Our fab lab runs open workshops where visitors build a machine and take it home. We want a small hanging delta robot, folded from paper or card, that moves a pen over a sheet on the table.

1. Volume: 20 a year.
2. Working area: the pen reaches every point of a 100 mm circle, and lifts at least 60 mm above any point of it.
3. The pen stays upright everywhere. It is our stock felt pen, 8 mm in diameter and 110 mm long, changed by hand without tools.
4. The pen presses on the paper with up to 0.5 N. With the pen lifted, the robot carries a further 20 g beside it.
5. It hangs from one 4 mm cord, for display and for drawing. There is no stand.
6. Mass: at most 120 g, without controller and supply.
7. Several hang over one table, so no moving part may leave a circle 350 mm across.
8. It runs from our existing controller, which stands apart: one 5 V rail of 3 A, and position pulses of 1 to 2 ms at 50 Hz on three-pin connectors of 2.54 mm pitch.
9. Life: 5,000 drawn circles without a link coming loose, indoors and dry.
10. Cost: parts and materials at most €35 each, without the controller.
11. We are a fab lab with no money for moulds or dies. Visitors do the assembly by hand, so no joint may depend on an assembly jig or on measuring.

**Design reasoning**

## What the pen asks of three arms

There are two load cases. Pressing, the nib takes 0.5 N upward. Lifted, the robot carries the platform and pen, about 7 g, plus 20 g: 0.027 × 9.81 = 0.26 N. The forearms add about 15 g, or 0.15 N. That makes 0.41 N, so 0.5 N bounds both cases. As a safe bound I let one leg carry everything at the full length of its arm.

The 120 g limit settles the drive size. Three standard hobby servos of about 40 g would use all of it. Three metal-gear micro servos weigh 3 × 13.4 = 40 g and take the controller's pulses directly. Each stalls at 0.18 N·m; I count on a third of that, 0.06 N·m, as lasting torque. At stall they draw 3 × 0.7 = 2.1 A of the 3 A available.

## Link lengths

The upper arm is 100 mm and the forearm 160 mm. The shoulder axes lie 29 mm from the centre and the wrist axes 27 mm.

- Pressing asks at most 0.5 × 0.100 = 0.050 N·m. An arm of 130 mm would still fit the 350 mm circle while drawing, but on the same bound asks 0.065 N·m, more than the servo's lasting 0.06.
- Over the 100 mm circle the arms move between 24° and 54° below level. A 60 mm lift takes them to almost 10° above level. The controller is limited to 15° up and 60° down.
- At the rim a forearm swings sideways by asin(50/160) = 18°. At 100 mm long it would swing 30° and work its joints harder.

## Layout choices

| Question | Chosen | Rejected, and why |
|---|---|---|
| Passive joints | creases in card | ball ends: twelve bought joints eat into the €35, and each needs a firm seat in thin card |
| Forearm | two bars, 25 mm apart, as a parallelogram | one bar: the platform can tip, so the pen does not stay upright |
| Servos | on their sides in a pinwheel, shafts in line with the shoulder creases | servos apart from the shoulders, with pushrods: three more links and six more joints |
| Arm on servo | printed pad screwed to the horn | screw through the card wall: the hole wears and the arm gains play |

## Getting torque into a card arm

The upper arm is a closed triangle, 26 mm wide and 27 mm high. Centred on its leg, the foot of its wall would lie at 13 mm, beyond the horn's face at 11 mm. The root therefore stands 3 mm aside, which puts the foot at 10 mm, and the offset runs out to nothing at the elbow.

A printed wedge is glued inside that wall. Its boss reaches through a notch to the horn. A 1.4 mm screw enters the horn's last hole, 14.5 mm from the shaft, and two cheeks straddle the horn between 5 and 10 mm. At stall this couple is 0.18 / 0.007 = 26 N. The cheeks have 0.3 mm of play on each side, so a print that is a little tight still goes on; a drop of epoxy fills the play once the screws are tight. The horn is waxed first, so the arm still comes off.

The servo's bearing carries the arm. The shoulder crease only guides it. The arm's floor runs on over that crease into a root tab, whose slotted screw hole lets the crease find the shaft's line before it is fixed.

## Creases that are soft but hold

There are 21 working creases, 18 of them in the six yokes at elbows and wrists. A yoke has one pitch crease and two swing creases whose axes cross it, so each corner works as a universal joint.

Bent past yield, card resists with its thickness squared. Yokes of 0.25 mm card instead of 0.4 mm cut it by (0.4/0.25)² = 2.6. Each crease bends over 1.9 mm and is not scored, because scored card tears there.

At a 90° fold the bend radius is 1.2 mm and the card's skin strains by 0.125/1.2 = 10 %, so the card will wear soft. I therefore face the yokes with clear polyester tape. Across a 13 mm swing crease its 0.025 mm film offers 0.33 mm². At about 0.5 N in the most loaded bar, that is under 2 MPa, so in tension the film alone can hold the link if the card cracks.

## Joints without jigs

Each yoke has three tongues, 14 mm long. The swing tongues slide into the bars between the two floor folds, with 0.1 mm of play, until their shoulders stop them. The elbow tongue lies on the arm's floor and the wrist tongue under the platform, so the hanging weight presses the glue. Pen pressure reverses this load, and the glue must then hold up to 0.5 N. A turned-up key on the wrist tongue enters a slot in the platform. Cut edges and folds place all 18 glued laps.

## Keeping the pen upright

The pen passes through 8.1 mm holes in the platform's floor and in a deck 18.7 mm above it. Four turns of 48 mm tape on the barrel seat on the deck and set the nib's height. They are wound flush with the pen's top end; a narrower ring would have to be measured out on the pen. A tape strap holds the pen down and peels off by hand.

## Pieces and how they are made

With 20 robots a year and no dies, card is cut by laser and folded by hand. Fixed folds are scored in dashes, 2 mm in every 8.

| Piece | Count | Material | Process | What it asks of the shape |
|---|---|---|---|---|
| Hub | 1 | PLA | filament printed, drilled | flat underside, upright posts |
| Horn pad | 3 | PLA | filament printed, drilled | flat screw seat, fork upward |
| Upper arm | 3 | card 0.4 mm | cut, roof bowed, folded | one blank with root tab and seam flap |
| Forearm bar | 6 | card 0.4 mm | cut, folded | same at both ends |
| Elbow and wrist yokes | 3 + 3 | card 0.25 mm, taped | cut, creased | film on the face that takes no glue |
| Platform | 1 | card 0.4 mm | cut, folded | one blank, closed with tape |
| Pen deck | 1 | card 0.4 mm | cut, folded | flaps flush with the collar's rim |

Bought: servos with horns and plugs, small screws and nuts, screw eye, cord, cable ties, tape, epoxy and pen.

## Leads, assembly and service

The three servo leads leave the hub's outer side and rise above it. No wire runs along a moving link.

1. Flex every working crease 20 times.
2. Put the servos, with their horns on, into the hub. Screw each outer lug; bolt each inner one from behind its post.
3. Glue the pads into the arms, set the arms on the horns, drive the link screws through a hole in the roof and tape over it.
4. Drive the root screws, fill the forks with epoxy and fit the eye.
5. Build the three forearms, and the platform with its pen, on the bench. Glue in the first, then the platform, then the other two.
6. Knot the cord and set the servo limits slowly.

An arm comes off its servo and the hub with its screws, but stays glued to its forearm. A glued yoke cannot be changed alone, so a damaged crease is taped over in place.

## Check against the brief

| Need | Verdict |
|---|---|
| 1. 20 a year | met: no moulds or dies |
| 2. 100 mm circle, 60 mm lift | met with the hub held: shoulders stay between 10° up and 54° down |
| 3. Upright pen, changed by hand | changing by hand met; upright met only with the hub held, with about 0.3 mm of play each way at the nib. On its free cord the hub tips as the platform moves aside, and the pen tips with it |
| 4. 0.5 N, 20 g | to be tested. The loads alone ask at most 0.050 N·m. Round the circle with the payload, worked-in creases and 0.15 N of pen drag, I estimate 0.045 N·m rms and 0.07 N·m peaks, against 0.06 lasting and 0.18 at stall |
| 5. One cord | display met; true drawing missed. The hub sways and tips under pen pressure, so before release for drawing a rigid hanger from overhead must clamp it, which also keeps the pen upright. Its stiffness and price have still to be worked out, and I ask the buyer whether it may then take the cord's place |
| 6. 120 g | met on an estimate of 90 to 100 g; to be weighed |
| 7. 350 mm circle | met with the hub held. Over the working area it is about 290 mm, from 29 + 100 + 14 mm to the outer edge of the yoke, arms level. At unlike ends of the limits, one arm 15° up and two 60° down, the pen goes 120 mm aside and a wrist yoke reaches 120 + 27 + 14 = 161 mm from the centre, of 175 mm allowed. On its free cord the hub's sway comes on top, and only 14 mm is left for it; that sway has to be worked out before several robots may move on their cords over one table. Limits of 30° and 70° would let it reach about 180 mm |
| 8. Controller | met: 2.1 A at stall, matching plugs; pulses of 1 to 2 ms turn such a servo about 90°, and the working area needs 10 + 54 = 64° |
| 9. 5,000 circles | to be tested: crease life is the main unknown |
| 10. €35 | not costed; creases in place of bought joints, card links and micro servos serve it. Bought parts, card and filament must be priced before release |
| 11. No assembly jigs | met: edges, folds and the horn's hole locate the joints, and the pen's top end locates the tape ring that sets the nib's height |

The servos have no brake, so the arms may sink when power stops.

The model does not yet include the rigid overhead hanger.

design.py (build123d, millimetres) builds the pieces and their assembly, and ends with product, the parts list, where each made piece names the folder of its shop programs. Its other words: bodies: what moves as one, the first standing still; joins: how the copies of a body hold; joints: a tree, each at 0 in the pose drawn; flexible: thin and springy; loops: pins that close a linkage; cables: drawn only; order: each copy with the way it comes from, and how far; show: about six seconds of the product at work; stands: false if it is held, hung or bolted down; mounted: what a wall, door or bench holds; yearly: how many are made in a year; spec: the ratings, loads, sizes and flows of such a product; drives: what moves each axis; tools: tool points with their payload. Part 1 of 2:

FILE: design.py
"""Origami delta robot: three micro servos on a printed hub, three legs of folded card, a pen in the platform."""
import math
from collections import namedtuple

from build123d import *


# ---- Linkage. A leg's frame: x outward, y along the shoulder axis toward the servo, z = 0 at the shoulders.
LEGS = {1: 0, 2: 120, 3: 240}
SHOULDER_R = 29
ARM_L = 100
BAR_L = 160
PAIR_W = 25  # between the two swing creases of a forearm
WRIST_R = 27
DROOP = 36  # upper arms below level
ARM_UP, ARM_DOWN = 15, 60  # the controller's limits, from level: even at unlike ends no wrist leaves the 350 mm circle while the hub is held
ELBOW_RANGE, SWING_RANGE, WRIST_RANGE = [-55, 70], [-55, 55], [-50, 70]  # more than the three shoulders can ask of the creases
DRAW_R, DRAW_STEPS, PEN_LIFT, PEN_HOVER = 50, 24, 70, 15

# ---- Card and tape
CARD = 0.4  # 300 g/m2
YOKE_CARD = 0.25  # 200 g/m2: the yokes carry 18 of the 21 working creases, which the servos must bend
STACK = (CARD + YOKE_CARD) / 2  # from the middle of a floor to that of the tongue glued on it
CREASE_R = 0.4  # inside radius of a fixed fold
DASH, DASH_PITCH = 2, 8  # every fixed fold is scored in dashes on its inside
GLUE = 0.04
HINGE_GAP = 1.2  # from a working crease to the link on each side of it
FLEX_L = HINGE_GAP * math.pi / 2  # the length of card that bends in a working crease
FILM = 0.05  # clear tape, 0.025 of polyester on its adhesive: it faces each yoke, and carries the creases when their card has worn soft
TONGUE_L, TONGUE_PLAY = 14, 0.1  # a yoke's tongue, from its crease; across the floor of its beam
LEAF_CUT = 2  # lead-in on the corners of tongues and glue flaps
TAPE = 0.12
TAPE_RAMP = 2  # over which tape steps down from a seam flap

# ---- Upper arm: a triangular beam whose root stands aside for the horn
ARM_W, ARM_H = 26, 27
ARM_ASIDE = 3
ARM_LEAN = 8  # ridge toward the servo
ARM_BELLY, ARM_BOW = 4.5, 40  # the roof bows outward
ARM_SLANTS = (2, 19)  # ridge short of the shoulder and of the elbow
ARM_LAP = 6
ARM_MOUTHS = (HINGE_GAP, 2.5)  # walls short of the shoulder and of the elbow, at the floor
DRIVER_D = 5  # the driver's way to the link screw, taped over afterwards
ARM_TAPE_REACH, ARM_TAPE_LOW = 13, 9  # down the seam wall; its edge on the roof, above the floor
RIDGE_TAPE, RIDGE_TAPE_LOW, RIDGE_LEGS = (50, 62), 18, (1, 2)  # closes the seam between the long and the short tape
ARM_TAPES = {"long": (0, RIDGE_TAPE[0]), "ridge": RIDGE_TAPE, "short": (RIDGE_TAPE[1], ARM_L)}  # from, to
WALL_TAPE, WALL_TAPE_W, PATCHED_LEG = (12, 62), 12, 2

# ---- Forearm bar and yoke
BAR_W, BAR_H = 14, 15
BAR_SLANT = 30
BAR_LAP = 4
BAR_TAPES, BAR_TAPE_L, BAR_TAPE_REACH = (35, 87), 38, 12
YOKE_NECK = 3

# ---- Root tab, folded from the arm's floor
TAB_WAIST, TAB_PLAY, TAB_TIP = 8, 0.6, 2  # half width where the three tabs meet; room to shift; its tip from the eye
ROOT_SCREW = (20.5, -1)
ROOT_SCREW_D, ROOT_SCREW_L, ROOT_PILOT_D, ROOT_HOLE_D = 2.9, 9.5, 2.3, 3.2
ROOT_SLOT_L = 4.4  # the tab shifts until its crease lies on the servo's axis, and is then screwed down
CENTRE_TAPE, CENTRE_TAPE_X = (42, 18), 6  # over the centre and out along one tab, under its screw

# ---- Horn pad: a printed wedge inside the arm's wall
# Its boss reaches through the wall and forks the horn, so that no screw bears on card
PAD_X, PAD_Z = (5, 22), (3.5, 16)  # its flange, from the shoulder and above the floor
PAD_Y = 6  # the link screw's seat
FORK = (5, 10)  # from the shaft; beyond it the horn's tip lies bare, flush with the end of the boss
FORK_WALL, FORK_DEPTH, FORK_LEAD = 1.6, 1.8, 0.3  # each cheek; over the horn's edge; lead-in
FORK_PLAY = 0.3  # on each side of the horn, for a print that strays by 0.25; it is filled with epoxy last
BOSS_R = 0.5  # on its corners
NOTCH_PLAY = 0.25  # round the boss in the wall

# ---- Platform and pen
LOBE_R, LOBE_H = 17, 18
COLLAR_H, COLLAR_TAPE_W = 14, 12
CORNER_GAP = 1.1  # keeps the free edges of the platform's facets apart
DECK_Z = LOBE_H + 1
KEY_W, KEY_L, KEY_CUT, KEY_SLOT = 14, 4, 0.5, (1.2, 14.1)  # the tip of a wrist tongue and its slot in the floor
LOBE_TAPE, LOBE_TAPE_REACH = (0, 0.88), 8  # shares of a gable's height; round onto the walls
WRIST_TAPE_IN = 0.2  # from the edges and creases of its yoke
PEN_D = 8
PEN_HOLE_D = 8.1  # floor and deck guide the pen
PEN_L, PEN_CONE_L, NIB_L = 110, 12, 3
PEN_PLUG_D, PEN_PLUG_L = 6, 4
PEN_TAPE_W, PEN_TAPE_TURNS = 48, 4  # as wide as sold, and wound flush with the pen's top end: nothing is measured
PEN_ABOVE = DECK_Z + CARD / 2 + PEN_TAPE_W
PEN_BELOW = PEN_L - PEN_ABOVE
STRAP_W, STRAP_FOOT = 12, 6

# ---- MG90S servo: z from its bottom along the shaft, x toward the shaft's end of the case
SERVO_L, SERVO_W, SERVO_H, SERVO_TOP = 22.8, 12.2, 22.5, 28.5
SERVO_SEAMS, CASE_SCREW_IN = (4.5, 19.5), 2
LUG_Z, LUG_T, LUG_SPAN, LUG_PITCH, LUG_HOLE_D = 16, 2.5, 32.2, 27.8, 2.2
JOURNAL_D, SPLINE_D, SPLINE_TEETH, SPLINE_DEPTH, SPLINE_TOP = 5, 4.8, 20, 0.25, 31.5
LEAD_Z, CORE_D = 3, 1.2
LEAD_SLOT = (3 * CORE_D + 0.4, CORE_D + 0.4)
CASE_X = SERVO_W / 2 - SERVO_L / 2  # middle of the case from the shaft
SERVO_Y = 45  # the servo's bottom in the leg's frame; its shaft is in line with the shoulder crease
HORN_Z, HORN_TOP, HORN_T = 29, 34, 2
HORN_HUB_D, HORN_ROOT_W, HORN_TIP_D = 7, 5.6, 4
HORN_R, HORN_HOLES, HORN_HOLE_PITCH, HORN_HOLE_D = 14.5, 5, 2, 1
HORN_ANGLE = 64  # above the arm's floor
HORN_SCREW_Z, HORN_SCREW_L, HORN_TAP_L = 32.4, 5, 5.5
SMALL_SCREW_D, SMALL_HEAD_D, SMALL_HEAD_H, SMALL_PILOT_D = 2, 3.8, 1.66, 1.6
M2_HEAD, M2_END = (4, 1.6), 0.25  # ISO 7045
SINK_D, SUNK_HEAD_D = 4.4, 3.8  # ISO 7046 M2
NUT_FLATS, NUT_H = 4, 1.2  # DIN 562 M2, square
LINK_SCREW_D, LINK_SCREW_L, LINK_HEAD, LINK_POINT, LINK_HOLE_D = 1.4, 8, (4, 1.4), 1, 1.5  # forms its thread in the horn's last hole as sold
LUG_SCREW_L, LUG_BOLT_L = 8, 12  # no driver reaches the inner lug from the front: it is bolted from behind its post

# ---- Hub
SEAT_PLAY = 0.4  # 0.2 at each end of the MG90S case, 22.8 long
LEAD_IN = 0.4
PLATE_T = 3.3
HUB_TOP, SEAT_Z = -CARD / 2, -SERVO_W / 2
HUB_BOTTOM = SEAT_Z - PLATE_T
WEB_X, GUSSET = 20, 8
POST, POST_R = 6.5, 0.8
POST_Y = SERVO_Y - LUG_Z
POST_X = [SHOULDER_R + CASE_X + side * (SERVO_L + SEAT_PLAY + POST) / 2 for side in (-1, 1)]
LUG_BOLT_X, LUG_SCREW_X = (SHOULDER_R + CASE_X + side * LUG_PITCH / 2 for side in (-1, 1))  # MG90S lug holes
NUT_PLAY, BOLT_ROOM = 0.2, (2.6, 3.8)
CHEEK_Y = POST_Y - LUG_T - SEAT_PLAY  # the core guides the inner lug down its post
CORE_R, CHEEK_X = 26, POST_X[0] + POST / 2  # the core ends short of the crease, so that the tab can give
WINDOW_AT, WINDOW, WINDOW_R = (11, -1), (10, 12), 3  # under each root tab
CORE = [(CORE_R, -15), (CORE_R, 6), (CHEEK_X, 17), (CHEEK_X, CHEEK_Y), (4, CHEEK_Y)]  # one third of the core's outline

# ---- Hanging eye, cord, cable ties, leads and plugs
EYE_D, EYE_WIRE, EYE_Z, EYE_TURN = 11, 2, 20, -35
EYE_THREAD_D, EYE_THREAD_TOP, EYE_DEPTH, EYE_PILOT_D = 2.6, 3, 8, 2
CORD_D, KNOT_PITCH = 4, 3.6
TIE_W, TIE_T, TIE_HEAD, TIE_TAIL, TIE_CURL = 2.5, 1, 4.5, 40, 6
TIED_LEGS = (1, 2)
PLUG, PLUG_PITCH, PLUG_CRIMP = (7.9, 2.6, 14), 2.54, 2  # JR servo plug with three contacts
CORES = ["#4a2518", "#c0281e", "#e0701c"]  # ground, supply, signal
# The ways of cord and leads, from the hub's centre
KNOT_AT, KNOT_WAY = (10, -3, 27), (4, -1, 2.5)
CORD_WAY = [(29, 1, 74), (25, 3, 58), (19, -2, 40), KNOT_AT, (0, 0, EYE_Z + 1), (-6, 9, 24), (-6, 19, 35), (0, 21, 50),
            (10, 19, 66), (19, 10, 84), (33, -12, 104), (48, -35, 127)]
LEAD_WAYS = {
    1: [(45, 36, 0), (53, 23, 4), (62, 23, 12), (72, 26, 24), (71, 29, 36), (61, 23, 46), (54, 19, 52), (58, 12, 62), (61, 7, 78), (64, 2, 92), (66, -1, 104), (69, -6, 126)],
    2: [(-58, 19, 3), (-53, 23, 16), (-44, 23, 36), (-48, 9, 48), (-57, -2, 52), (-66, -4, 56), (-73, 0, 62), (-79, 6, 70), (-83, 9, 78), (-89, 10, 92), (-101, 10, 126)],
    3: [(20, -60, 1), (33, -60, 8), (44, -56, 20), (49, -50, 35), (51, -41, 50), (44, -38, 60), (29, -39, 70), (20, -35, 85), (10, -28, 100), (5, -25, 115), (5, -25, 128)],
}

# ---- The pose, worked out
X, Y, Z = Vector(1, 0, 0), Vector(0, 1, 0), Vector(0, 0, 1)
ARM_SPAN = Vector(ARM_L, 0, STACK).rotate(Axis.Y, DROOP)  # the elbow's crease lies in the tongue, on top of the floor
ELBOW = X * SHOULDER_R + ARM_SPAN
BAR_TILT = math.degrees(math.asin((ELBOW.X - WRIST_R) / BAR_L))  # forearms from upright
WRIST = ELBOW - Z.rotate(Axis.Y, BAR_TILT) * BAR_L
HUB_Z = PEN_BELOW - WRIST.Z
LINK = X.rotate(Axis.Y, -HORN_ANGLE) * HORN_R  # the link screw, in the arm's frame
HORN_FACE_Y = SERVO_Y - HORN_TOP
HORN_TAPER = math.degrees(math.atan((HORN_ROOT_W - HORN_TIP_D) / 2 / HORN_R))


# ---- Folded card. A blank is a list of facets, given by their corners on the card's middle surface.
# Each facet after the first is folded from its parent along its own first edge: at a crease, or in a bow of that radius.
# A working crease is one of the robot's joints: it bends over FLEX_L, and is neither slotted nor scored.
Facet = namedtuple("Facet", "corners parent bow working", defaults=(None, 0, False))
Fold = namedtuple("Fold", "parent child near far onward toward radius angle")  # near, far: its edges on parent and child
CARD_R = CREASE_R + CARD / 2
TAPE_LIFT = (CARD + TAPE) / 2
TAPE_R = CARD_R + TAPE_LIFT
FILM_LIFT = (YOKE_CARD + FILM) / 2


def turned(point, angle):
    return point.rotate(Axis.Z, angle)


def placed(place, points):
    return [(place * Pos(point)).position for point in points]


def normal(corners):
    return (corners[1] - corners[0]).cross(corners[2] - corners[1]).normalized()


def inward(corners, at, along):
    """The way from the line through at into the facet."""
    way = sum(corners, Vector()) / len(corners) - at
    return (way - along * way.dot(along)).normalized()


def set_back(corners, at, way):
    """What is left of a facet beyond the line through at."""
    left = []
    for p, q in zip(corners, corners[1:] + corners[:1]):
        u, v = (p - at).dot(way), (q - at).dot(way)
        if u > -1e-6:
            left.append(p)
        if u * v < 0 and min(abs(u), abs(v)) > 1e-6:
            left.append(p + (q - p) * (u / (u - v)))
    return left


def creased(blank, crease_radius=CARD_R):
    """The flat panels that the folds leave of the facets, and the folds between them."""
    panels, lines, folds = [facet.corners for facet in blank], [], []
    for child, (corners, parent, bow, working) in enumerate(blank[1:], 1):
        at, along = corners[0], (corners[1] - corners[0]).normalized()
        back, on = inward(blank[parent].corners, at, along), inward(corners, at, along)
        angle = (-back).get_angle(on)
        radius = FLEX_L / math.radians(angle) if working else bow or crease_radius
        tangent = radius * math.tan(math.radians(angle / 2))
        sides = [(parent, at + back * tangent, back), (child, at + on * tangent, on)]
        for k, line, way in sides:
            panels[k] = set_back(panels[k], line, way)
        lines.append((sides, along, radius, angle))
    for sides, along, radius, angle in lines:
        (parent, _, back), (child, _, on) = sides
        spans = [sorted((p - line).dot(along) for p in panels[k] if abs((p - line).dot(way)) < 1e-5) for k, line, way in sides]
        if not blank[child].bow:  # a crease ends square, which relieves the corner
            spans = 2 * [(max(span[0] for span in spans), min(span[-1] for span in spans))]
        near, far = ([line + along * span[0], line + along * span[-1]] for (_, line, _), span in zip(sides, spans))
        folds.append(Fold(parent, child, near, far, -back, (on - back * on.dot(back)).normalized(), radius, angle))
    return panels, folds


def fold(blank, thickness=CARD, crease_radius=CARD_R, lift=Vector()):
    """Sheet features for the open part: an extruded panel for each facet, a revolved bend for each fold.
    lift: for a layer that lies on the card, the way to its middle from the first facet."""
    panels, folds = creased(blank, crease_radius)
    lifts = [lift]
    for f in folds:
        lifts.append(lifts[f.parent].rotate(Axis((0, 0, 0), f.onward.cross(f.toward)), f.angle))
    for corners, off in zip(panels, lifts):
        skin = [p + off - normal(corners) * thickness / 2 for p in corners]
        extrude(Face(Wire.make_polygon(skin)), thickness, dir=normal(corners))
    for f in folds:
        bowed, along = blank[f.child].bow, (f.near[1] - f.near[0]).normalized()
        start, end, half = f.near[0] - along * bowed, f.near[1] + along * bowed, f.toward * thickness / 2
        edge = Face(Wire.make_polygon([p + lifts[f.parent] for p in (start - half, end - half, end + half, start + half)]))
        bend = revolve(edge, Axis(start + f.toward * f.radius, f.onward.cross(f.toward)), f.angle, mode=Mode.PRIVATE)
        if bowed:  # a bow is trimmed in line with its panels
            for near, far in zip(f.near, f.far):
                bend = bend.split(Plane(near, z_dir=inward(f.near, near, (far - near).normalized())))
        add(bend)


def leaf(a, b, way, length, taper=LEAF_CUT):
    """A glue leaf on the edge a to b, which narrows toward its end."""
    cut = (b - a).normalized() * taper
    return [a, b, b - cut + way * length, a + cut + way * length]


def meet(corner, first, second, out_first, out_second):
    """Where a corner of a section goes when its two faces, running off along first and second, move outward."""
    return corner - (second * out_first + first * out_second) / first.cross(second).length


class Beam:
    """A triangular beam along x: a floor, a seam wall on +y, and on -y a roof whose flap laps over the seam wall."""

    def __init__(self, length, width, height, mouths, slants, lap, lean=0, aside=0, belly=0, bow=0):
        self.length, self.height, self.mouths, self.slants, self.lap, self.aside, self.bow = length, height, mouths, slants, lap, aside, bow
        self.wall_foot, self.roof_foot = Vector(0, width / 2), Vector(0, -width / 2)
        self.apex = Vector(0, lean, height)
        self.belly = (self.apex + self.roof_foot) / 2 + X.cross(self.apex - self.roof_foot).normalized() * belly
        self.down_wall, self.down_roof = (self.wall_foot - self.apex).normalized(), (self.belly - self.apex).normalized()
        self.out_wall = X.cross(self.down_wall)
        self.ridge = meet(self.apex, self.down_wall, self.down_roof, CARD + GLUE, 0)

    def at(self, point, x):
        return Vector(x, point.Y - self.aside * (1 - x / self.length), point.Z)

    def on_wall(self, x, z):
        return self.at(self.wall_foot + (self.apex - self.wall_foot) * (z / self.height), x)

    def edge(self, point, span=None):
        """The line along the beam through a point of its section, as far as the slanted ends and the span allow."""
        first, last = (mouth + (slant - mouth) * point.Z / self.height for mouth, slant in zip(self.mouths, self.slants))
        start, end = span or (0, self.length)
        return [self.at(point, max(first, start)), self.at(point, min(self.length - last, end))]

    def strip(self, a, b, span=None):
        return self.edge(a, span) + self.edge(b, span)[::-1]

    def blank(self, start=HINGE_GAP):
        wall_top, end = self.apex + self.down_wall * 2 * CREASE_R, self.length - HINGE_GAP
        floor = [self.at(self.wall_foot, start), self.at(self.wall_foot, end), self.at(self.roof_foot, end), self.at(self.roof_foot, start)]
        blank = [Facet(floor), Facet(self.strip(self.wall_foot, wall_top), 0)]
        if self.bow:
            blank += [Facet(self.strip(self.roof_foot, self.belly), 0), Facet(self.strip(self.belly, self.ridge), 2, self.bow)]
        else:
            blank.append(Facet(self.strip(self.roof_foot, self.ridge), 0))
        return [*blank, Facet(leaf(*self.edge(self.ridge), self.down_wall, self.lap), len(blank) - 1)]

    def tongue(self, x):
        """What slides in on the floor from the crease at x: the two folds guide its edges, and their ends stop its shoulders."""
        sides = []
        for f, foot in zip(creased(self.blank())[1], (self.wall_foot, self.roof_foot)):
            stop, other = sorted(f.near, key=lambda point: abs(point.X - x))
            along, root = (other - stop).normalized(), self.at(foot, x)
            heel = stop - f.onward * TONGUE_PLAY / 2
            tip = heel + along * (TONGUE_L - abs(stop.X - x))
            sides.append([root, root + along * (stop - root).dot(along), heel, tip - along * LEAF_CUT, tip - f.onward * LEAF_CUT])
        return [sides[0][0], *sides[1], *sides[0][:0:-1]]

    def tape(self, span, reach):
        """A strip of tape over the seam, reaching so far down each side, and over all of a bowed roof."""
        ridge = meet(self.ridge, self.down_wall, self.down_roof, TAPE_LIFT, TAPE_LIFT)
        step = self.ridge + self.out_wall * TAPE_LIFT + self.down_wall * (self.lap + GLUE)
        foot = step + self.down_wall * TAPE_RAMP - self.out_wall * (CARD + GLUE)
        path = [self.apex + self.out_wall * TAPE_LIFT + self.down_wall * reach, foot, step, ridge]
        if self.bow:
            belly = meet(self.belly, -self.down_roof, (self.roof_foot - self.belly).normalized(), TAPE_LIFT, TAPE_LIFT)
            path += [belly, belly + (self.roof_foot - self.belly) * 0.9]
        else:
            path.append(ridge + self.down_roof * reach)
        bows = [0, 0, 0, 0, self.bow + TAPE_LIFT]
        return [Facet(self.strip(a, b, span), k - 1, bows[k]) for k, (a, b) in enumerate(zip(path, path[1:]))]


ARM = Beam(ARM_L, ARM_W, ARM_H, ARM_MOUTHS, ARM_SLANTS, ARM_LAP, ARM_LEAN, ARM_ASIDE, ARM_BELLY, ARM_BOW)
BAR = Beam(BAR_L, BAR_W, BAR_H, (HINGE_GAP, HINGE_GAP), (BAR_SLANT, BAR_SLANT), BAR_LAP)
TAB_NEAR, TAB_FAR = (side * ARM_W / 2 - ARM_ASIDE for side in (-1, 1))
LOBE_LEFT, LOBE_RIGHT = (Vector(WRIST_R - HINGE_GAP, side * PAIR_W / 2, STACK) for side in (1, -1))
LOBE_TOP = Vector(LOBE_R, 0, LOBE_H)
KEY_SLOT_R = WRIST_R - TONGUE_L - STACK / math.tan(math.radians(DROOP))  # where a key crosses the middle of the floor


# ---- Card links
def upper_arm_blank():
    """The beam, whose floor runs on over the shoulder crease into the root tab."""
    waist, tip = TAB_WAIST / math.tan(math.radians(60)) + TAB_PLAY, (TAB_TIP - TAB_PLAY) * math.tan(math.radians(60))
    tab = [(SHOULDER_R, TAB_NEAR), (SHOULDER_R, TAB_FAR), (waist, TAB_WAIST), (TAB_TIP, tip), (TAB_TIP, -tip), (waist, -TAB_WAIST)]
    return [*ARM.blank(start=0), Facet(placed(ARM_TO_HUB, tab), 0, working=True)]


def horn_edge(r):
    """Half the width of the horn's arm, so far from the shaft."""
    return (HORN_ROOT_W + (HORN_TIP_D - HORN_ROOT_W) * r / HORN_R) / 2


def horn_boss(play=0):
    """The outline of the pad's boss, as x and z of the arm: as wide as the fork, then narrowing to the horn's tip."""
    (first, last), cheek, tip = FORK, FORK_PLAY + FORK_WALL + play, HORN_TIP_D / 2 + play
    flat = tip * math.tan(math.pi / 8)
    half = [(first - play, horn_edge(first) + cheek), (last, horn_edge(last) + cheek), (HORN_R + flat, tip), (HORN_R + tip, flat)]
    return [turned(Vector(r, side * across), HORN_ANGLE) for side in (1, -1) for r, across in half[::side]]


def wall_notch():
    return [ARM.on_wall(corner.X, corner.Y) for corner in horn_boss(NOTCH_PLAY)]


def make_upper_arm():
    with BuildPart() as arm:
        fold(upper_arm_blank())
        extrude(Face(Wire.make_polygon(wall_notch())), CARD, both=True, mode=Mode.SUBTRACT)  # locates the horn pad
        with BuildSketch(Plane.XZ):  # the driver's way through the roof
            with Locations((LINK.X, LINK.Z)):
                Circle(DRIVER_D / 2)
        extrude(amount=ARM_W, mode=Mode.SUBTRACT)
        with BuildSketch(Plane(ARM_TO_HUB)):
            with Locations(ROOT_SCREW):
                SlotOverall(ROOT_SLOT_L, ROOT_HOLE_D)
        extrude(amount=CARD, both=True, mode=Mode.SUBTRACT)
    return arm.part


def yoke_blank(at_yoke, pitch_tongue, at_swings):
    """A swallowtail square to the forearm: a pitch crease at its back, a swing crease on each side, and a tongue beyond each.
    The tongues are the glue tabs of the leg, which is cut as five blanks, one for each link"""
    side, wing = PAIR_W / 2, PAIR_W / 2 - HINGE_GAP
    swallowtail = [(0, side), (0, -side), (BAR_W, -side), (BAR_W, -wing), (YOKE_NECK, 0), (BAR_W, wing), (BAR_W, side)]
    return [Facet([Vector(*corner) for corner in swallowtail]), Facet(placed(at_yoke.inverse(), pitch_tongue), 0, working=True),
            *(Facet(placed(at_yoke.inverse() * at, BAR.tongue(0)), 0, working=True) for at in at_swings)]


def elbow_yoke_blank():
    """Its pitch tongue lies on top of the arm's floor, so that the hanging forearm presses the glue."""
    return yoke_blank(AT_ELBOW, placed(AT_ARM * Pos(0, 0, STACK), ARM.tongue(ARM_L)), AT_UPPER_SWINGS)


def wrist_yoke_blank():
    """Its pitch tongue lies under the platform, which presses the glue; the tip is a key, turned up in line with the upper arm."""
    left, right = (WRIST + Y * side * (PAIR_W / 2 - HINGE_GAP) for side in (1, -1))
    key = [WRIST - X * TONGUE_L + Y * side * KEY_W / 2 for side in (1, -1)]
    return [*yoke_blank(AT_WRIST, leaf(left, right, -X, TONGUE_L), AT_LOWER_SWINGS),
            Facet(placed(AT_WRIST.inverse(), leaf(*key, -X.rotate(Axis.Y, DROOP), KEY_L, KEY_CUT)), 1)]


def make_elbow_yoke():
    with BuildPart() as yoke:
        fold(elbow_yoke_blank(), YOKE_CARD)
    return yoke.part


def make_wrist_yoke():
    with BuildPart() as yoke:
        fold(wrist_yoke_blank(), YOKE_CARD)
    return yoke.part


def make_forearm_bar():
    """Alike at both ends, so that one piece serves left and right."""
    with BuildPart() as bar:
        fold(BAR.blank())
    return bar.part


def platform_blank():
    """A six-sided floor; from each long edge rises a wall that carries a side of the collar and the gable of one lobe."""
    blank = [Facet([turned(p, angle) for angle in LEGS.values() for p in (LOBE_RIGHT, LOBE_LEFT)])]
    next_foot, next_top = turned(LOBE_RIGHT, LEGS[2]), turned(LOBE_TOP, LEGS[2])
    gap, rise = (next_top - LOBE_TOP).normalized() * CORNER_GAP, (LOBE_TOP - LOBE_LEFT).normalized() * CORNER_GAP
    wall = [LOBE_LEFT, next_foot - gap / 2, next_top - gap / 2, LOBE_TOP]
    collar = [LOBE_TOP + gap, next_top - gap, next_top - gap + Z * COLLAR_H, LOBE_TOP + gap + Z * COLLAR_H]
    gable = [LOBE_LEFT + rise, LOBE_TOP - rise, LOBE_RIGHT + rise + Y * 2 * CORNER_GAP]
    for angle in LEGS.values():
        this_wall = len(blank)
        blank += [Facet([turned(p, angle) for p in corners], parent) for corners, parent in ((wall, 0), (collar, this_wall), (gable, this_wall))]
    return blank


def key_slots():
    across, along = (size / 2 for size in KEY_SLOT)
    slot = [Vector(KEY_SLOT_R + u * across, v * along, STACK) for u, v in ((-1, -1), (1, -1), (1, 1), (-1, 1))]
    return [[turned(corner, angle) for corner in slot] for angle in LEGS.values()]


def make_platform():
    with BuildPart() as platform:
        fold(platform_blank())
        Hole(PEN_HOLE_D / 2)
        for slot in key_slots():
            extrude(Face(Wire.make_polygon(slot)), CARD, both=True, mode=Mode.SUBTRACT)
    return platform.part


def pen_deck_blank():
    corners = [turned(X * (LOBE_R - 2 * CARD), angle) for angle in LEGS.values()]
    sides = [(a, b, (b - a).normalized() * LEAF_CUT) for a, b in zip(corners, corners[1:] + corners[:1])]
    return [Facet(corners), *(Facet(leaf(a + cut, b - cut, Z, LOBE_H + COLLAR_H - DECK_Z, LEAF_CUT / 2), 0) for a, b, cut in sides)]


def make_pen_deck():
    """The pen's upper seat, glued into the collar with its flaps flush with the rim."""
    with BuildPart() as deck:
        fold(pen_deck_blank())
        Hole(PEN_HOLE_D / 2)
    return deck.part


# ---- Printed horn pad with its bed, and hub
def horn_blade(plane, play=0):
    """The outline of the horn's arm, with so much play on each side."""
    root, tip = HORN_ROOT_W / 2 + play, HORN_TIP_D / 2 + play
    with BuildSketch(plane, mode=Mode.PRIVATE) as blade:
        Polygon((0, -root), (HORN_R, -tip), (HORN_R, tip), (0, root), align=None)
        with Locations((HORN_R, 0)):
            Circle(tip)
    return blade.sketch


def make_horn_pad():
    """The link screw locates it on the horn's last hole and clamps the two; the fork clocks it. So the servo's bearing carries the arm."""
    seat = Plane.XZ.offset(-PAD_Y)
    with BuildPart() as pad:
        with BuildSketch(seat):  # flange, glued to the wall
            with Locations((sum(PAD_X) / 2, sum(PAD_Z) / 2)):
                RectangleRounded(PAD_X[1] - PAD_X[0], PAD_Z[1] - PAD_Z[0], POST_R)
        extrude(amount=PAD_Y - HORN_FACE_Y)
        split(bisect_by=Plane(ARM.on_wall(0, 0) + WALL_IN * CARD / 2, z_dir=WALL_IN))
        with BuildSketch(seat) as boss:
            Polygon(*horn_boss(), align=None)
            fillet(boss.vertices(), BOSS_R)
        extrude(amount=PAD_Y - HORN_FACE_Y - FORK_DEPTH)
        extrude(horn_blade(ON_HORN, FORK_PLAY), FORK_DEPTH, mode=Mode.SUBTRACT)
        extrude(horn_blade(ON_HORN.offset(FORK_DEPTH - FORK_LEAD), FORK_PLAY), 2 * FORK_LEAD, taper=-45, mode=Mode.SUBTRACT)
        with BuildSketch(ON_HORN):  # the cheeks end short of the tip
            with Locations((FORK[1], 0)):
                Rectangle(HORN_R, HORN_R, align=(Align.MIN, Align.CENTER))
        extrude(amount=FORK_DEPTH, mode=Mode.SUBTRACT)
        with Locations(Plane(LINK + Y * PAD_Y, z_dir=-Y)):
            CounterSinkHole(LINK_HOLE_D / 2, LINK_HOLE_D / 2 + LEAD_IN, counter_sink_angle=90)
    return pad.part


def make_fork_bed():
    """Epoxy, run in between a cheek and the horn when all screws are tight, so that the fork has no backlash.
    The horn is waxed first, and the arm still comes off with its screws."""
    with BuildPart() as bed:
        with BuildSketch():
            Rectangle(FORK[1] - FORK[0], FORK_PLAY)
        extrude(amount=FORK_DEPTH - FORK_LEAD)
    return bed.part


def make_hub():
    first, last = POST_X[0] - POST / 2, POST_X[1] + POST / 2
    with BuildPart() as hub:
        with BuildSketch(Plane.XY.offset(HUB_BOTTOM)):  # core under the root tabs
            Polygon(*[turned(Vector(*p), angle) for angle in LEGS.values() for p in CORE], align=None)
        extrude(amount=HUB_TOP - HUB_BOTTOM)
        chamfer(hub.edges().group_by(Axis.Z)[-1], LEAD_IN)
        with BuildSketch(Plane.XY.offset(HUB_BOTTOM)) as seats:  # a web and a seat for each servo
            with PolarLocations(0, len(LEGS)):
                Polygon((first, 0), (WEB_X, 0), (WEB_X, POST_Y - GUSSET), (WEB_X + GUSSET, POST_Y), (last, POST_Y),
                        (last, POST_Y + POST), (first, POST_Y + POST), align=None)
            fillet([v for v in seats.vertices() if math.hypot(v.X, v.Y) > POST_Y + POST], POST_R)
        extrude(amount=PLATE_T)
        with BuildSketch(Plane.XY.offset(SEAT_Z)):  # a post at each end of each servo
            with PolarLocations(0, len(LEGS)):
                with Locations(*[(x, POST_Y + POST / 2) for x in POST_X]):
                    RectangleRounded(POST, POST, POST_R)
        extrude(amount=SERVO_W)
        chamfer(hub.edges().group_by(Axis.Z)[-1], LEAD_IN)
        with BuildSketch(Plane.XY.offset(HUB_TOP)):  # windows that lighten the core
            with PolarLocations(0, len(LEGS)):
                with Locations(WINDOW_AT):
                    RectangleRounded(*WINDOW, WINDOW_R)
        extrude(amount=HUB_BOTTOM - HUB_TOP, mode=Mode.SUBTRACT)
        # A square nut drops in against each inner lug: the pocket's floor and side stop it turning, and its back holds it to the bolt.
        for z, taper in ((-(NUT_FLATS + NUT_PLAY) / 2, 0), (HUB_TOP - LEAD_IN, -45)):  # pocket, then its lead-in
            with BuildSketch(Plane.XY.offset(z)):
                with PolarLocations(0, len(LEGS)):
                    with Locations((LUG_BOLT_X - (NUT_FLATS + NUT_PLAY) / 2, POST_Y - LUG_T)):
                        Rectangle(POST, NUT_H + NUT_PLAY, align=(Align.MIN, Align.MAX))
            extrude(amount=-z, taper=taper, mode=Mode.SUBTRACT)
        with PolarLocations(0, len(LEGS)):
            with Locations((LUG_BOLT_X, POST_Y - LUG_T, 0)):  # room for the bolt's end
                Box(*BOLT_ROOM, BOLT_ROOM[0], align=(Align.CENTER, Align.MAX, Align.CENTER), mode=Mode.SUBTRACT)
        with Locations((0, 0, HUB_TOP)):  # pilots for the eye and the root screws
            CounterSinkHole(EYE_PILOT_D / 2, EYE_PILOT_D / 2 + LEAD_IN, counter_sink_angle=90)
            with PolarLocations(0, len(LEGS)):
                with Locations(ROOT_SCREW):
                    CounterSinkHole(ROOT_PILOT_D / 2, ROOT_PILOT_D / 2 + LEAD_IN, counter_sink_angle=90)
        with PolarLocations(0, len(LEGS)):
            with Locations(Plane((LUG_SCREW_X, POST_Y, 0), z_dir=-Y)):  # pilots for the lug screws
                Cylinder(SMALL_PILOT_D / 2, POST, align=(Align.CENTER, Align.CENTER, Align.MAX), mode=Mode.SUBTRACT)
                Cone(SMALL_PILOT_D / 2, SMALL_PILOT_D / 2 + LEAD_IN, LEAD_IN, align=(Align.CENTER, Align.CENTER, Align.MAX), mode=Mode.SUBTRACT)
            with Locations(Plane((LUG_BOLT_X, POST_Y + POST, 0), z_dir=Y)):  # clearance holes for the lug bolts
                CounterSinkHole(LUG_HOLE_D / 2, SINK_D / 2, POST, counter_sink_angle=90)
    return hub.part


# ---- Servo, horn and screws, bought
def spline_section(z):
    tips = [turned(X * (SPLINE_D / 2 - SPLINE_DEPTH * (k % 2)), k * 180 / SPLINE_TEETH) for k in range(2 * SPLINE_TEETH)]
    return Face(Wire.make_polygon([tip + Z * z for tip in tips]))


def make_servo_case():
    with BuildPart() as case:
        with BuildSketch() as outline:
            with Locations((CASE_X, 0)):
                RectangleRounded(SERVO_L, SERVO_W, 0.8)
        extrude(amount=SERVO_H)
        chamfer(case.edges().group_by(Axis.Z)[0], 0.4)
        for z in SERVO_SEAMS:  # between bottom cover, middle case and gear cover
            with BuildSketch(Plane.XY.offset(z)):
                add(outline.sketch)
                offset(outline.sketch, -0.15, mode=Mode.SUBTRACT)
            extrude(amount=0.2, mode=Mode.SUBTRACT)
        with BuildSketch(Plane.XY.offset(LUG_Z)):  # slotted lugs
            with Locations((CASE_X, 0)):
                RectangleRounded(LUG_SPAN, SERVO_W, 1)
                with GridLocations(LUG_PITCH, 0, 2, 1):
                    Circle(LUG_HOLE_D / 2, mode=Mode.SUBTRACT)
                with GridLocations(LUG_SPAN, 0, 2, 1):
                    Rectangle(LUG_SPAN - LUG_PITCH, LUG_HOLE_D / 2, mode=Mode.SUBTRACT)
        extrude(amount=LUG_T)
        with BuildSketch(Plane.XY.offset(SERVO_H)):  # towers over the output gear and the gear pin
            Circle(SERVO_W / 2 - 0.2)
            with Locations((-SERVO_W / 2, 0)):
                Circle(2.8)
        extrude(amount=SERVO_TOP - SERVO_H)
        chamfer(case.edges().group_by(Axis.Z)[-1], 0.4)
        with Locations((0, 0, SERVO_TOP)):  # output bearing
            Hole(JOURNAL_D / 2 + 0.03, SERVO_TOP - SERVO_H)
        with BuildSketch():  # four case screws, sunk into the bottom cover
            with Locations((CASE_X, 0)):
                with GridLocations(SERVO_L - 2 * CASE_SCREW_IN, SERVO_W - 2 * CASE_SCREW_IN, 2, 2):
                    Circle(1.3)
                    Circle(1.1, mode=Mode.SUBTRACT)
                    Rectangle(1.4, 0.35)
                    Rectangle(0.35, 1.4)
        extrude(amount=0.6, mode=Mode.SUBTRACT)
        with Locations((SERVO_W / 2, 0, LEAD_Z)):  # slot for the lead
            Box(2, *LEAD_SLOT, mode=Mode.SUBTRACT)
    return case.part


def make_servo_output():
    with BuildPart() as output:
        with BuildSketch(Plane.XY.offset(SERVO_H + 0.05)):
            Circle(JOURNAL_D / 2)
        extrude(amount=SERVO_TOP - SERVO_H + 0.2)
        extrude(spline_section(SERVO_TOP), SPLINE_TOP - SERVO_TOP, dir=Z)
        with Locations((0, 0, SPLINE_TOP)):
            Hole(SMALL_SCREW_D / 2, HORN_TAP_L)
    return output.part


def make_horn():
    with BuildPart() as horn:
        with BuildSketch(Plane.XY.offset(HORN_Z)):
            Circle(HORN_HUB_D / 2)
        extrude(amount=HORN_TOP - HORN_Z)
        extrude(horn_blade(Plane.XY.offset(HORN_TOP)), -HORN_T)
        with Locations(*[(HORN_R - k * HORN_HOLE_PITCH, 0, HORN_TOP) for k in range(HORN_HOLES)]):
            Hole(HORN_HOLE_D / 2)
        extrude(spline_section(HORN_Z), SPLINE_TOP - HORN_Z, dir=Z, mode=Mode.SUBTRACT)
        with Locations((0, 0, HORN_TOP)):
            CounterBoreHole(1.1, 2.2, HORN_TOP - HORN_SCREW_Z)
    return horn.part


def pan_screw(d, length, head_d, head_h, point):
    """A cross-recessed pan head screw; point: the length of its tapered tip."""
    with BuildPart() as screw:
        with BuildSketch(Plane.XZ):
            Polygon((0, -length), (max(d / 2 - point / 2, d / 10), -length), (d / 2, point - length), (d / 2, 0), (head_d / 2, 0),
                    (head_d / 2, 0.55 * head_h), (0.33 * head_d, head_h), (0, head_h), align=None)
        revolve(axis=Axis.Z)
        with BuildSketch(Plane.XY.offset(head_h)):
            Rectangle(0.55 * head_d, 0.13 * head_d)
            Rectangle(0.13 * head_d, 0.55 * head_d)
        extrude(amount=-0.6 * head_h, mode=Mode.SUBTRACT)
    return screw.part


def make_root_screw():
    return pan_screw(ROOT_SCREW_D, ROOT_SCREW_L, 5.5, 2.4, 2.3)


def make_lug_screw():
    return pan_screw(SMALL_SCREW_D, LUG_SCREW_L, SMALL_HEAD_D, SMALL_HEAD_H, 1.6)


def make_link_screw():
    return pan_screw(LINK_SCREW_D, LINK_SCREW_L, *LINK_HEAD, LINK_POINT)


def make_horn_screw():
    return pan_screw(SMALL_SCREW_D, HORN_SCREW_L, *M2_HEAD, M2_END)


def make_lug_bolt():
    shank, head = SMALL_SCREW_D / 2, SUNK_HEAD_D / 2
    with BuildPart() as bolt:
        with BuildSketch(Plane.XZ):
            Polygon((0, -LUG_BOLT_L), (shank - M2_END, -LUG_BOLT_L), (shank, M2_END - LUG_BOLT_L), (shank, shank - SINK_D / 2),
                    (head, head - SINK_D / 2), (head, 0), (0, 0), align=None)
        revolve(axis=Axis.Z)
        with BuildSketch():
            Rectangle(0.5 * SUNK_HEAD_D, 0.13 * SUNK_HEAD_D)
            Rectangle(0.13 * SUNK_HEAD_D, 0.5 * SUNK_HEAD_D)
        extrude(amount=-shank, mode=Mode.SUBTRACT)
    return bolt.part


def make_square_nut():
    with BuildPart() as nut:
        with BuildSketch():
            Rectangle(NUT_FLATS, NUT_FLATS)
            Circle(SMALL_SCREW_D / 2, mode=Mode.SUBTRACT)
        extrude(amount=NUT_H)
    return nut.part


# ---- Masking tape and clear tape, bought, as they lie on the card
def make_arm_tape(kind):
    with BuildPart() as tape:
        fold(ARM.tape(ARM_TAPES[kind], ARM_TAPE_REACH), TAPE, TAPE_R)
        split(bisect_by=Plane.XY.offset(RIDGE_TAPE_LOW if kind == "ridge" else ARM_TAPE_LOW))
        extrude(Face(Wire.make_polygon(wall_notch())), 2 * CARD, both=True, mode=Mode.SUBTRACT)  # trimmed round the horn pad
    return tape.part


def make_wall_tape():
    top = ARM.apex + ARM.out_wall * TAPE_LIFT + ARM.down_wall * (ARM_TAPE_REACH + GLUE)
    with BuildPart() as tape:
        fold([Facet(ARM.strip(top, top + ARM.down_wall * WALL_TAPE_W, WALL_TAPE))], TAPE)
    return tape.part


def make_bar_tape():
    with BuildPart() as tape:
        fold(BAR.tape((BAR_TAPES[0], BAR_TAPES[0] + BAR_TAPE_L), BAR_TAPE_REACH), TAPE, TAPE_R)
    return tape.part


def make_lobe_tape():
    """Covers a gable and wraps round onto the wall on each side, which closes the platform."""
    gable_out = normal([LOBE_RIGHT, LOBE_LEFT, LOBE_TOP])
    wall_out, up_gable = normal([LOBE_LEFT, turned(LOBE_RIGHT, LEGS[2]), LOBE_TOP]), gable_out.cross(Y)
    shift = (gable_out + up_gable * ((1 - gable_out.dot(wall_out)) / up_gable.dot(wall_out))) * TAPE_LIFT
    edges = [[foot + (LOBE_TOP - foot) * share + shift for share in LOBE_TAPE] for foot in (LOBE_LEFT, LOBE_RIGHT)]
    wraps = [(turned(LOBE_TOP, side * LEGS[2]) - LOBE_TOP).normalized() * LOBE_TAPE_REACH for side in (1, -1)]
    with BuildPart() as tape:
        fold([Facet(edges[0] + edges[1][::-1]), *(Facet([a, b, b + wrap, a + wrap], 0) for (a, b), wrap in zip(edges, wraps))], TAPE, TAPE_R)
    return tape.part


def make_elbow_film():
    """All over the upper face of an elbow yoke, which takes no glue: across its three creases and to the ends of its tongues."""
    with BuildPart() as film:
        fold(elbow_yoke_blank(), FILM, lift=Z * FILM_LIFT)
    return film.part


def make_wrist_film():
    """Likewise all over the underside of a wrist yoke."""
    with BuildPart() as film:
        fold(wrist_yoke_blank(), FILM, lift=-Z * FILM_LIFT)
    return film.part


def make_wrist_tape():
    """On the upper face of a wrist yoke, between its three creases."""
    swallowtail = creased(wrist_yoke_blank())[0][0]
    with BuildPart() as tape:
        with BuildSketch(Plane.XY.offset(YOKE_CARD / 2)):
            Polygon(*swallowtail[::-1], align=None)
            offset(amount=-WRIST_TAPE_IN, kind=Kind.INTERSECTION)
        extrude(amount=TAPE, dir=Z)
    return tape.part


def make_collar_tape():
    with BuildPart() as tape:
        with BuildSketch(Plane.XY.offset(LOBE_H + COLLAR_H)) as band:
            RegularPolygon(LOBE_R + CARD + 2 * TAPE, len(LEGS))
            fillet(band.vertices(), TAPE_R)
            offset(amount=-TAPE, mode=Mode.SUBTRACT)
        extrude(amount=-COLLAR_TAPE_W)
    return tape.part


def make_pen_tape():
    """Wound on the pen as a collar that seats on the deck: it sets the nib's height and bears the pen's weight and payload."""
    with BuildPart() as tape:
        with BuildSketch(Plane.XY.offset(DECK_Z + CARD / 2)):
            Circle(PEN_D / 2 + PEN_TAPE_TURNS * TAPE)
            Circle(PEN_D / 2, mode=Mode.SUBTRACT)
        extrude(amount=PEN_TAPE_W)
    return tape.part


def make_pen_strap():
    """Round the pen and onto the collar's back wall at both ends: it holds the pen down on its seat, and is peeled to change the pen."""
    wrap, wall = PEN_D / 2 + PEN_TAPE_TURNS * TAPE, (LOBE_R - 2 * CARD) * math.cos(math.pi / len(LEGS)) - CARD / 2
    with BuildPart() as strap:
        with BuildSketch(Plane.XY.offset(LOBE_H + COLLAR_H)):
            for radius, mode in ((wrap + TAPE, Mode.ADD), (wrap, Mode.SUBTRACT)):
                Circle(radius, mode=mode)
                Rectangle(wall, 2 * radius, align=(Align.MIN, Align.CENTER), mode=mode)
            with Locations(*[(wall - TAPE / 2, side * (wrap + STRAP_FOOT / 2)) for side in (1, -1)]):
                Rectangle(TAPE, STRAP_FOOT)
        extrude(amount=-STRAP_W)
    return strap.part


def make_centre_tape():
    with BuildPart() as tape:
        with BuildSketch() as patch:
            with Locations((CENTRE_TAPE_X, 0)):
                Rectangle(*CENTRE_TAPE)
            chamfer(patch.vertices(), 3)
            with Locations((0, 0), ROOT_SCREW):
                Circle(ROOT_HOLE_D / 2, mode=Mode.SUBTRACT)
        extrude(amount=TAPE)
    return tape.part


# ---- Pen, eye, knot, ties and plugs, bought
def make_pen_barrel():
    tip, top = -PEN_BELOW, PEN_ABOVE - PEN_PLUG_L
    with BuildPart() as pen:
        with BuildSketch(Plane.XZ):
            Polygon((0, tip), (0.4, tip), (1, tip + NIB_L), (1.6, tip + NIB_L), (PEN_D / 2, tip + PEN_CONE_L), (PEN_D / 2, top), (0, top), align=None)
        revolve(axis=Axis.Z)
        with Locations((0, 0, top)):
            Hole(PEN_PLUG_D / 2, 2 * PEN_PLUG_L)
    return pen.part


def make_pen_plug():
    with BuildPart() as plug:
        with BuildSketch(Plane.XY.offset(PEN_ABOVE)):
            Circle(PEN_D / 2)
        extrude(amount=-PEN_PLUG_L)
        fillet(plug.edges().group_by(Axis.Z)[-1], 1)
        with BuildSketch(Plane.XY.offset(PEN_ABOVE - PEN_PLUG_L)):
            Circle(PEN_PLUG_D / 2)
        extrude(amount=-1.5 * PEN_PLUG_L)
        with Locations((0, 0, PEN_ABOVE)):
            Hole(0.6, 0.5)
    return plug.part


def make_hanging_eye():
    ring, neck, thread = (EYE_D - EYE_WIRE) / 2, 0.45 * EYE_WIRE, EYE_THREAD_D / 2
    with BuildPart() as eye:
        with BuildSketch(Plane.XZ):
            Polygon((0, -EYE_DEPTH), (thread, 1.5 - EYE_DEPTH), (thread, EYE_THREAD_TOP), (neck, EYE_THREAD_TOP + 1),
                    (neck, EYE_Z - ring), (0, EYE_Z - ring), align=None)
        revolve(axis=Axis.Z)
        with Locations(Plane((0, 0, EYE_Z), z_dir=X)):
            Torus(ring, EYE_WIRE / 2)
    return eye.part


def make_cord_knot():
    """A stopper knot of three turns along z, too thick to pass the eye, with a frayed end."""
    with BuildPart() as knot:
        with Locations(*[Pos(0, 0, k * KNOT_PITCH) * Rot(20, 0, 0) for k in (-1, 0, 1)]):
            Torus(0.85 * CORD_D, CORD_D / 2)
        with Locations(Pos(0, -1.1 * CORD_D, 1.4 * KNOT_PITCH) * Rot(45, 0, 0)):
            Cone(0.4 * CORD_D, 0.55 * CORD_D, 1.5 * CORD_D)
    return knot.part


def make_cable_tie():
    """Round the outer post, the servo's lug and its screw; the tail is left on."""
    back, lug = POST_Y + POST, POST_Y - LUG_T
    head, crown = lug - SMALL_HEAD_H, SMALL_HEAD_D / 3
    with BuildPart() as tie:
        with BuildSketch(Plane.YZ):
            bundle = Polygon((back, HUB_BOTTOM), (back, -SEAT_Z), (lug, -SEAT_Z), (head, crown), (head, -crown), (lug, SEAT_Z), (POST_Y, HUB_BOTTOM), align=None)
            offset(amount=TIE_T)
            add(bundle, mode=Mode.SUBTRACT)
        extrude(amount=TIE_W / 2, both=True)
        with Locations((0, back + TIE_HEAD / 2, HUB_BOTTOM + TIE_T / 2)):
            Box(TIE_HEAD, TIE_HEAD, TIE_HEAD)
        with BuildSketch(Plane.XY.offset(HUB_BOTTOM - TIE_T)):
            with BuildLine():
                TangentArc((0, back + TIE_HEAD / 2), (TIE_CURL, back + TIE_TAIL), tangent=(0, 1))
            trace(line_width=TIE_W)
        extrude(amount=TIE_T, dir=Z)
    return tie.part


def make_servo_plug():
    """The two chamfers key it; the lead enters at z = 0."""
    width, thick, length = PLUG
    with BuildPart() as plug:
        with BuildSketch() as section:
            Rectangle(width, thick)
            chamfer(section.vertices().group_by(Axis.Y)[-1], 0.6)
        extrude(amount=length)
        with BuildSketch(Plane.XY.offset(length)):
            with GridLocations(PLUG_PITCH, 0, len(CORES), 1):
                Rectangle(1, 1)
        extrude(amount=-6, mode=Mode.SUBTRACT)
        with BuildSketch():
            Rectangle(*LEAD_SLOT)
        extrude(amount=PLUG_CRIMP, mode=Mode.SUBTRACT)
    return plug.part


# ---- Places
HUB = Pos(0, 0, HUB_Z)
PLATFORM = Pos(0, 0, HUB_Z + WRIST.Z)
AT_SERVO = Location(Plane((SHOULDER_R, SERVO_Y, 0), x_dir=X, z_dir=-Y))
AT_HORN = AT_SERVO * Rot(0, 0, HORN_ANGLE - DROOP)
AT_ARM = Pos(SHOULDER_R, 0, 0) * Rot(0, DROOP, 0)
ARM_TO_HUB = AT_ARM.inverse()
AT_LINK_SCREW = AT_ARM * Location(Plane(LINK + Y * PAD_Y, z_dir=-Y))
ON_HORN = Plane((0, HORN_FACE_Y, 0), x_dir=LINK, z_dir=Y)
AT_BEDS = [AT_ARM * Location(ON_HORN) * Pos(sum(FORK) / 2, side * (horn_edge(sum(FORK) / 2) + FORK_PLAY / 2)) * Rot(0, 0, -side * HORN_TAPER) for side in (1, -1)]
WALL_IN = normal(ARM.strip(ARM.wall_foot, ARM.apex))
AT_ELBOW = Pos(ELBOW) * Rot(0, BAR_TILT, 0)
AT_WRIST = Pos(WRIST) * Rot(0, BAR_TILT, 0)
AT_UPPER_SWINGS, AT_LOWER_SWINGS = ([at * Location(Plane((BAR_W / 2, side * PAIR_W / 2, 0), x_dir=along, z_dir=Y * side)) for side in (1, -1)]
                                    for at, along in ((AT_ELBOW, -Z), (AT_WRIST, Z)))
AT_BARS = [at * Pos(0, 0, -STACK) for at in (AT_UPPER_SWINGS[0], AT_LOWER_SWINGS[1])]


def leg(n):
    return HUB * Rot(0, 0, LEGS[n])

def lead(n):
    """Stations of a servo's flat lead: place, heading, and the way across its three cores."""
    slot = [turned(Vector(SHOULDER_R + SERVO_W / 2 + out, SERVO_Y - LEAD_Z), LEGS[n]) for out in (-1, 3)]
    points = slot + [Vector(p) for p in LEAD_WAYS[n]]
    runs = [(b - a).normalized() for a, b in zip(points, points[1:])]
    headings = [runs[0], runs[0], *((a + b).normalized() for a, b in zip(runs[1:], runs[2:])), runs[-1]]
    stations, across = [], Z
    for point, heading in zip(points, headings):
        across = (across - heading * across.dot(heading)).normalized()
        stations.append((point + Z * HUB_Z, heading, across))
    return stations


def at_plug(n):
    point, heading, across = lead(n)[-1]
    return Location(Plane(point - heading * PLUG_CRIMP, x_dir=across, z_dir=heading))


if __name__ == "__main__":
    upper_arm, elbow_yoke, forearm_bar, wrist_yoke = make_upper_arm(), make_elbow_yoke(), make_forearm_bar(), make_wrist_yoke()
    long_tape, short_tape, bar_tape, lobe_tape = make_arm_tape("long"), make_arm_tape("short"), make_bar_tape(), make_lobe_tape()
    case, output, horn, cable_tie, servo_plug = make_servo_case(), make_servo_output(), make_horn(), make_cable_tie(), make_servo_plug()
    root_screw, horn_screw, lug_screw, link_screw = make_root_screw(), make_horn_screw(), make_lug_screw(), make_link_screw()
    horn_pad, lug_bolt, square_nut, wrist_tape = make_horn_pad(), make_lug_bolt(), make_square_nut(), make_wrist_tape()
    fork_bed, elbow_film, wrist_film, ridge_tape = make_fork_bed(), make_elbow_film(), make_wrist_film(), make_arm_tape("ridge")
    assembly = Compound(children=[
        HUB * make_hub(),  # Hub-1
        *[leg(n) * AT_SERVO * case for n in LEGS],  # Servo case
        *[leg(n) * AT_HORN * output for n in LEGS],  # Servo output
        *[leg(n) * AT_HORN * horn for n in LEGS],  # Horn
        *[leg(n) * AT_HORN * Pos(0, 0, HORN_SCREW_Z) * horn_screw for n in LEGS],  # Horn screw
        *[leg(n) * AT_SERVO * Pos(LUG_SCREW_X - SHOULDER_R, 0, LUG_Z + LUG_T) * lug_screw for n in LEGS],  # Lug screw
        *[leg(n) * AT_SERVO * Pos(LUG_BOLT_X - SHOULDER_R, 0, LUG_Z - POST) * Rot(180, 0, 0) * lug_bolt for n in LEGS],  # Lug bolt
        *[leg(n) * AT_SERVO * Pos(LUG_BOLT_X - SHOULDER_R, 0, LUG_Z + LUG_T) * square_nut for n in LEGS],  # Square nut
        *[leg(n) * AT_LINK_SCREW * link_screw for n in LEGS],  # Link screw
        *[leg(n) * Pos(LUG_SCREW_X, 0, 0) * cable_tie for n in TIED_LEGS],  # Cable tie
        *[at_plug(n) * servo_plug for n in LEGS],  # Servo plug
        *[leg(n) * Pos(*ROOT_SCREW, HUB_TOP + CARD + TAPE * (n == PATCHED_LEG)) * root_screw for n in LEGS],  # Root screw
        leg(PATCHED_LEG) * Pos(0, 0, HUB_TOP + CARD) * make_centre_tape(),  # Centre tape-1
        HUB * Rot(0, 0, EYE_TURN) * make_hanging_eye(),  # Hanging eye-1
        HUB * Location(Plane(KNOT_AT, x_dir=Z.cross(Vector(KNOT_WAY)), z_dir=KNOT_WAY)) * make_cord_knot(),  # Cord knot-1
        *[leg(n) * AT_ARM * upper_arm for n in LEGS],  # Upper arm
        *[leg(n) * AT_ARM * horn_pad for n in LEGS],  # Horn pad
        *[leg(n) * at * fork_bed for n in LEGS for at in AT_BEDS],  # Fork bed
        *[leg(n) * AT_ARM * long_tape for n in LEGS],  # Long arm tape
        *[leg(n) * AT_ARM * short_tape for n in LEGS],  # Short arm tape
        *[leg(n) * AT_ARM * ridge_tape for n in RIDGE_LEGS],  # Ridge tape
        leg(PATCHED_LEG) * AT_ARM * make_wall_tape(),  # Wall tape-1
        *[leg(n) * AT_ELBOW * elbow_yoke for n in LEGS],  # Elbow yoke
        *[leg(n) * AT_ELBOW * elbow_film for n in LEGS],  # Elbow film
        *[leg(n) * at * forearm_bar for n in LEGS for at in AT_BARS],  # Forearm bar
        *[leg(n) * at * Pos(x - BAR_TAPES[0], 0, 0) * bar_tape for n in LEGS for at in AT_BARS for x in BAR_TAPES],  # Bar tape
        *[leg(n) * AT_WRIST * wrist_yoke for n in LEGS],  # Wrist yoke
        *[leg(n) * AT_WRIST * wrist_film for n in LEGS],  # Wrist film
        *[leg(n) * AT_WRIST * wrist_tape for n in LEGS],  # Wrist tape
        PLATFORM * make_platform(),  # Platform-1
        PLATFORM * Pos(0, 0, DECK_Z) * make_pen_deck(),  # Pen deck-1
        *[PLATFORM * Rot(0, 0, angle) * lobe_tape for angle in LEGS.values()],  # Lobe tape
        PLATFORM * make_collar_tape(),  # Collar tape-1
        PLATFORM * make_pen_tape(),  # Pen tape-1
        PLATFORM * Rot(0, 0, LEGS[2] / 2) * make_pen_strap(),  # Pen strap-1
        PLATFORM * make_pen_barrel(),  # Pen barrel-1
        PLATFORM * make_pen_plug(),  # Pen plug-1
    ])


# ---- Bodies, joints and the order of assembly
UP = [0, 0, 1]


def spot(place, point=Vector()):
    return list((place * Pos(point)).position)


def heading(place, direction):
    return list(((place * Pos(direction)).position - place.position).normalized())


def put(copies, direction, travel=20):
    return {"put": copies if isinstance(copies, list) else [copies], "from": direction, "travel": travel}


def crease(name, on, moves, place, axis, span, blank):
    return {"name": name, "type": "hinge", "on": on, "moves": moves, "at": spot(place), "axis": axis, "range": span, "flexes": blank}


def glued(*pairs):
    return [[a, b, "glue"] for a, b in pairs]


lobe_tapes = [f"Lobe tape-{n}" for n in LEGS]
bodies = {"hub": [], "platform": ["Platform-1", "Pen deck-1", "Pen barrel-1", "Pen plug-1", "Pen tape-1", "Pen strap-1", "Collar tape-1", *lobe_tapes]}
joins = [*([f"Cable tie-{n}", "Hub-1", "tie"] for n in TIED_LEGS),
         *glued(("Pen tape-1", "Pen barrel-1"), ("Pen strap-1", "Pen tape-1"), ("Pen strap-1", "Pen deck-1"),
                *((copy, "Platform-1") for copy in ("Pen deck-1", "Collar tape-1", *lobe_tapes)))]
joints, loops, drives = [], [], []
servo_steps, arm_steps, bed_steps, forearm_steps = [], [], [], []
for n in LEGS:
    arm, pad, elbow, wrist = (f"{piece}-{n}" for piece in ("Upper arm", "Horn pad", "Elbow yoke", "Wrist yoke"))
    servo, beds = [f"Servo case-{n}", f"Servo output-{n}"], [f"Fork bed-{2 * n - 1}", f"Fork bed-{2 * n}"]
    films = {elbow: f"Elbow film-{n}", wrist: f"Wrist film-{n}"}
    seam_tapes, patches = [f"Long arm tape-{n}", f"Short arm tape-{n}"], ["Wall tape-1"] * (n == PATCHED_LEG)
    ridge_tapes = [f"Ridge tape-{n}"] * (n in RIDGE_LEGS)
    at_arm, at_elbow, at_wrist = leg(n) * AT_ARM, leg(n) * AT_ELBOW, leg(n) * AT_WRIST
    pitch, shaft, swing = heading(leg(n), Y), heading(leg(n), -Y), heading(at_elbow, X)

    bodies[f"arm {n}"] = [arm, pad, *beds, *seam_tapes, *ridge_tapes, *patches, *(f"{piece}-{n}" for piece in ("Servo output", "Horn", "Horn screw", "Link screw"))]
    bodies |= {f"elbow yoke {n}": [elbow, films[elbow]], f"wrist yoke {n}": [wrist, films[wrist], f"Wrist tape-{n}"]}
    joins += glued((elbow, arm), (wrist, "Platform-1"), (pad, arm), (f"Wrist tape-{n}", wrist), *films.items(), *((bed, pad) for bed in beds),
                   *((tape, arm) for tape in ("Centre tape-1", *seam_tapes, *ridge_tapes, *patches)))
    joints.append(crease(f"shoulder {n}", "hub", f"arm {n}", at_arm, pitch, [-ARM_UP - DROOP, ARM_DOWN - DROOP], arm))
    # MG90S at 4.8 V: 0.18 N m at stall; a third of that is taken as its lasting torque
    drives.append({"joint": f"shoulder {n}", "by": servo, "rated": 0.06, "peak": 0.18, "speed": 600, "brake": False})

    servo_steps += [{"group": f"servo {n}", "steps": [{"put": servo}, put(f"Horn-{n}", shaft, 10), put(f"Horn screw-{n}", shaft, 10)]},
                    put(f"@servo {n}", UP, 30), put(f"Lug screw-{n}", shaft, 10), put(f"Square nut-{n}", UP), put(f"Lug bolt-{n}", pitch),
                    put(f"Servo plug-{n}", UP)]  # the plug comes crimped on the servo's lead
    # The arm comes down beside the horn and moves over until the pad lies on it, tip flush with tip; the link screw's point then finds the last hole.
    pad_way = [list(Vector(shaft) * PAD_Y), list(Vector(heading(at_arm, -X)) * 2 * PAD_X[1])]
    arm_way = [list(Vector(shaft) * FORK_DEPTH), list(Vector(heading(at_arm, LINK)) * 60)]
    arm_steps += [{"group": f"arm {n}", "steps": [{"put": [arm]}, {"put": [pad], "path": pad_way}, *(put(patch, pitch) for patch in patches)]},
                  {"put": [f"@arm {n}"], "path": arm_way}, put(f"Link screw-{n}", shaft, 30), put(seam_tapes, heading(at_arm, Z), 30),
                  *(put(tape, heading(at_arm, Z), 30) for tape in ridge_tapes)]
    bed_steps.append({"put": beds, "in_place": "poured"})

    # The film is on the card when a yoke is cut, and is listed apart from it
    bench_steps = [{"put": [elbow]}, put(films[elbow], heading(at_elbow, Z))]
    for k, (hand, outward) in enumerate((("left", pitch), ("right", shaft))):
        body, bar = f"{hand} bar {n}", f"Forearm bar-{2 * n - 1 + k}"
        bar_tapes = [f"Bar tape-{4 * n - 3 + 2 * k + i}" for i in range(len(BAR_TAPES))]
        at_upper, at_lower = leg(n) * AT_UPPER_SWINGS[k], leg(n) * AT_LOWER_SWINGS[k]
        bodies[body] = [bar, *bar_tapes]
        joins += glued((elbow, bar), (wrist, bar), *((tape, bar) for tape in bar_tapes))
        joints.append(crease(f"{hand} swing {n}", f"elbow yoke {n}", body, at_upper, swing, SWING_RANGE, elbow))
        if (n, hand) == (1, "left"):
            joints.append(crease("lower swing 1", body, "wrist yoke 1", at_lower, swing, SWING_RANGE, wrist))
        else:  # the other five lower swing creases close the loops of the linkage
            loops.append({"between": [body, f"wrist yoke {n}"], "at": spot(at_lower, Y * (BAR_W / 2 - HINGE_GAP)), "axis": swing, "flexes": wrist})
        bench_steps += [{"group": body, "steps": [{"put": [bar]}, put(bar_tapes, outward)]}, put(f"@{body}", heading(at_elbow, -Z))]
    joints.append(crease(f"elbow {n}", f"arm {n}", f"elbow yoke {n}", at_elbow, pitch, ELBOW_RANGE, elbow))
    if n == 1:  # this wrist is taken from yoke to platform, so its axis points the other way
        joints.append(crease("wrist 1", "wrist yoke 1", "platform", at_wrist, shaft, WRIST_RANGE, wrist))
    else:
        joints.append(crease(f"wrist {n}", "platform", f"wrist yoke {n}", at_wrist, pitch, WRIST_RANGE, wrist))
    # Each forearm is finished on the bench, every tongue pushed home to its shoulders. Its elbow tongue then slides into the arm, its key into the platform.
    bench_steps += [{"group": f"wrist {n}", "steps": [{"put": [wrist]}, put(films[wrist], heading(at_wrist, -Z))]},
                    put(f"@wrist {n}", heading(at_wrist, -Z)), put(f"Wrist tape-{n}", heading(at_wrist, Z), 5)]
    forearm_steps.append([{"group": f"forearm {n}", "steps": bench_steps}, put(f"@forearm {n}", heading(at_arm, X), 60)])
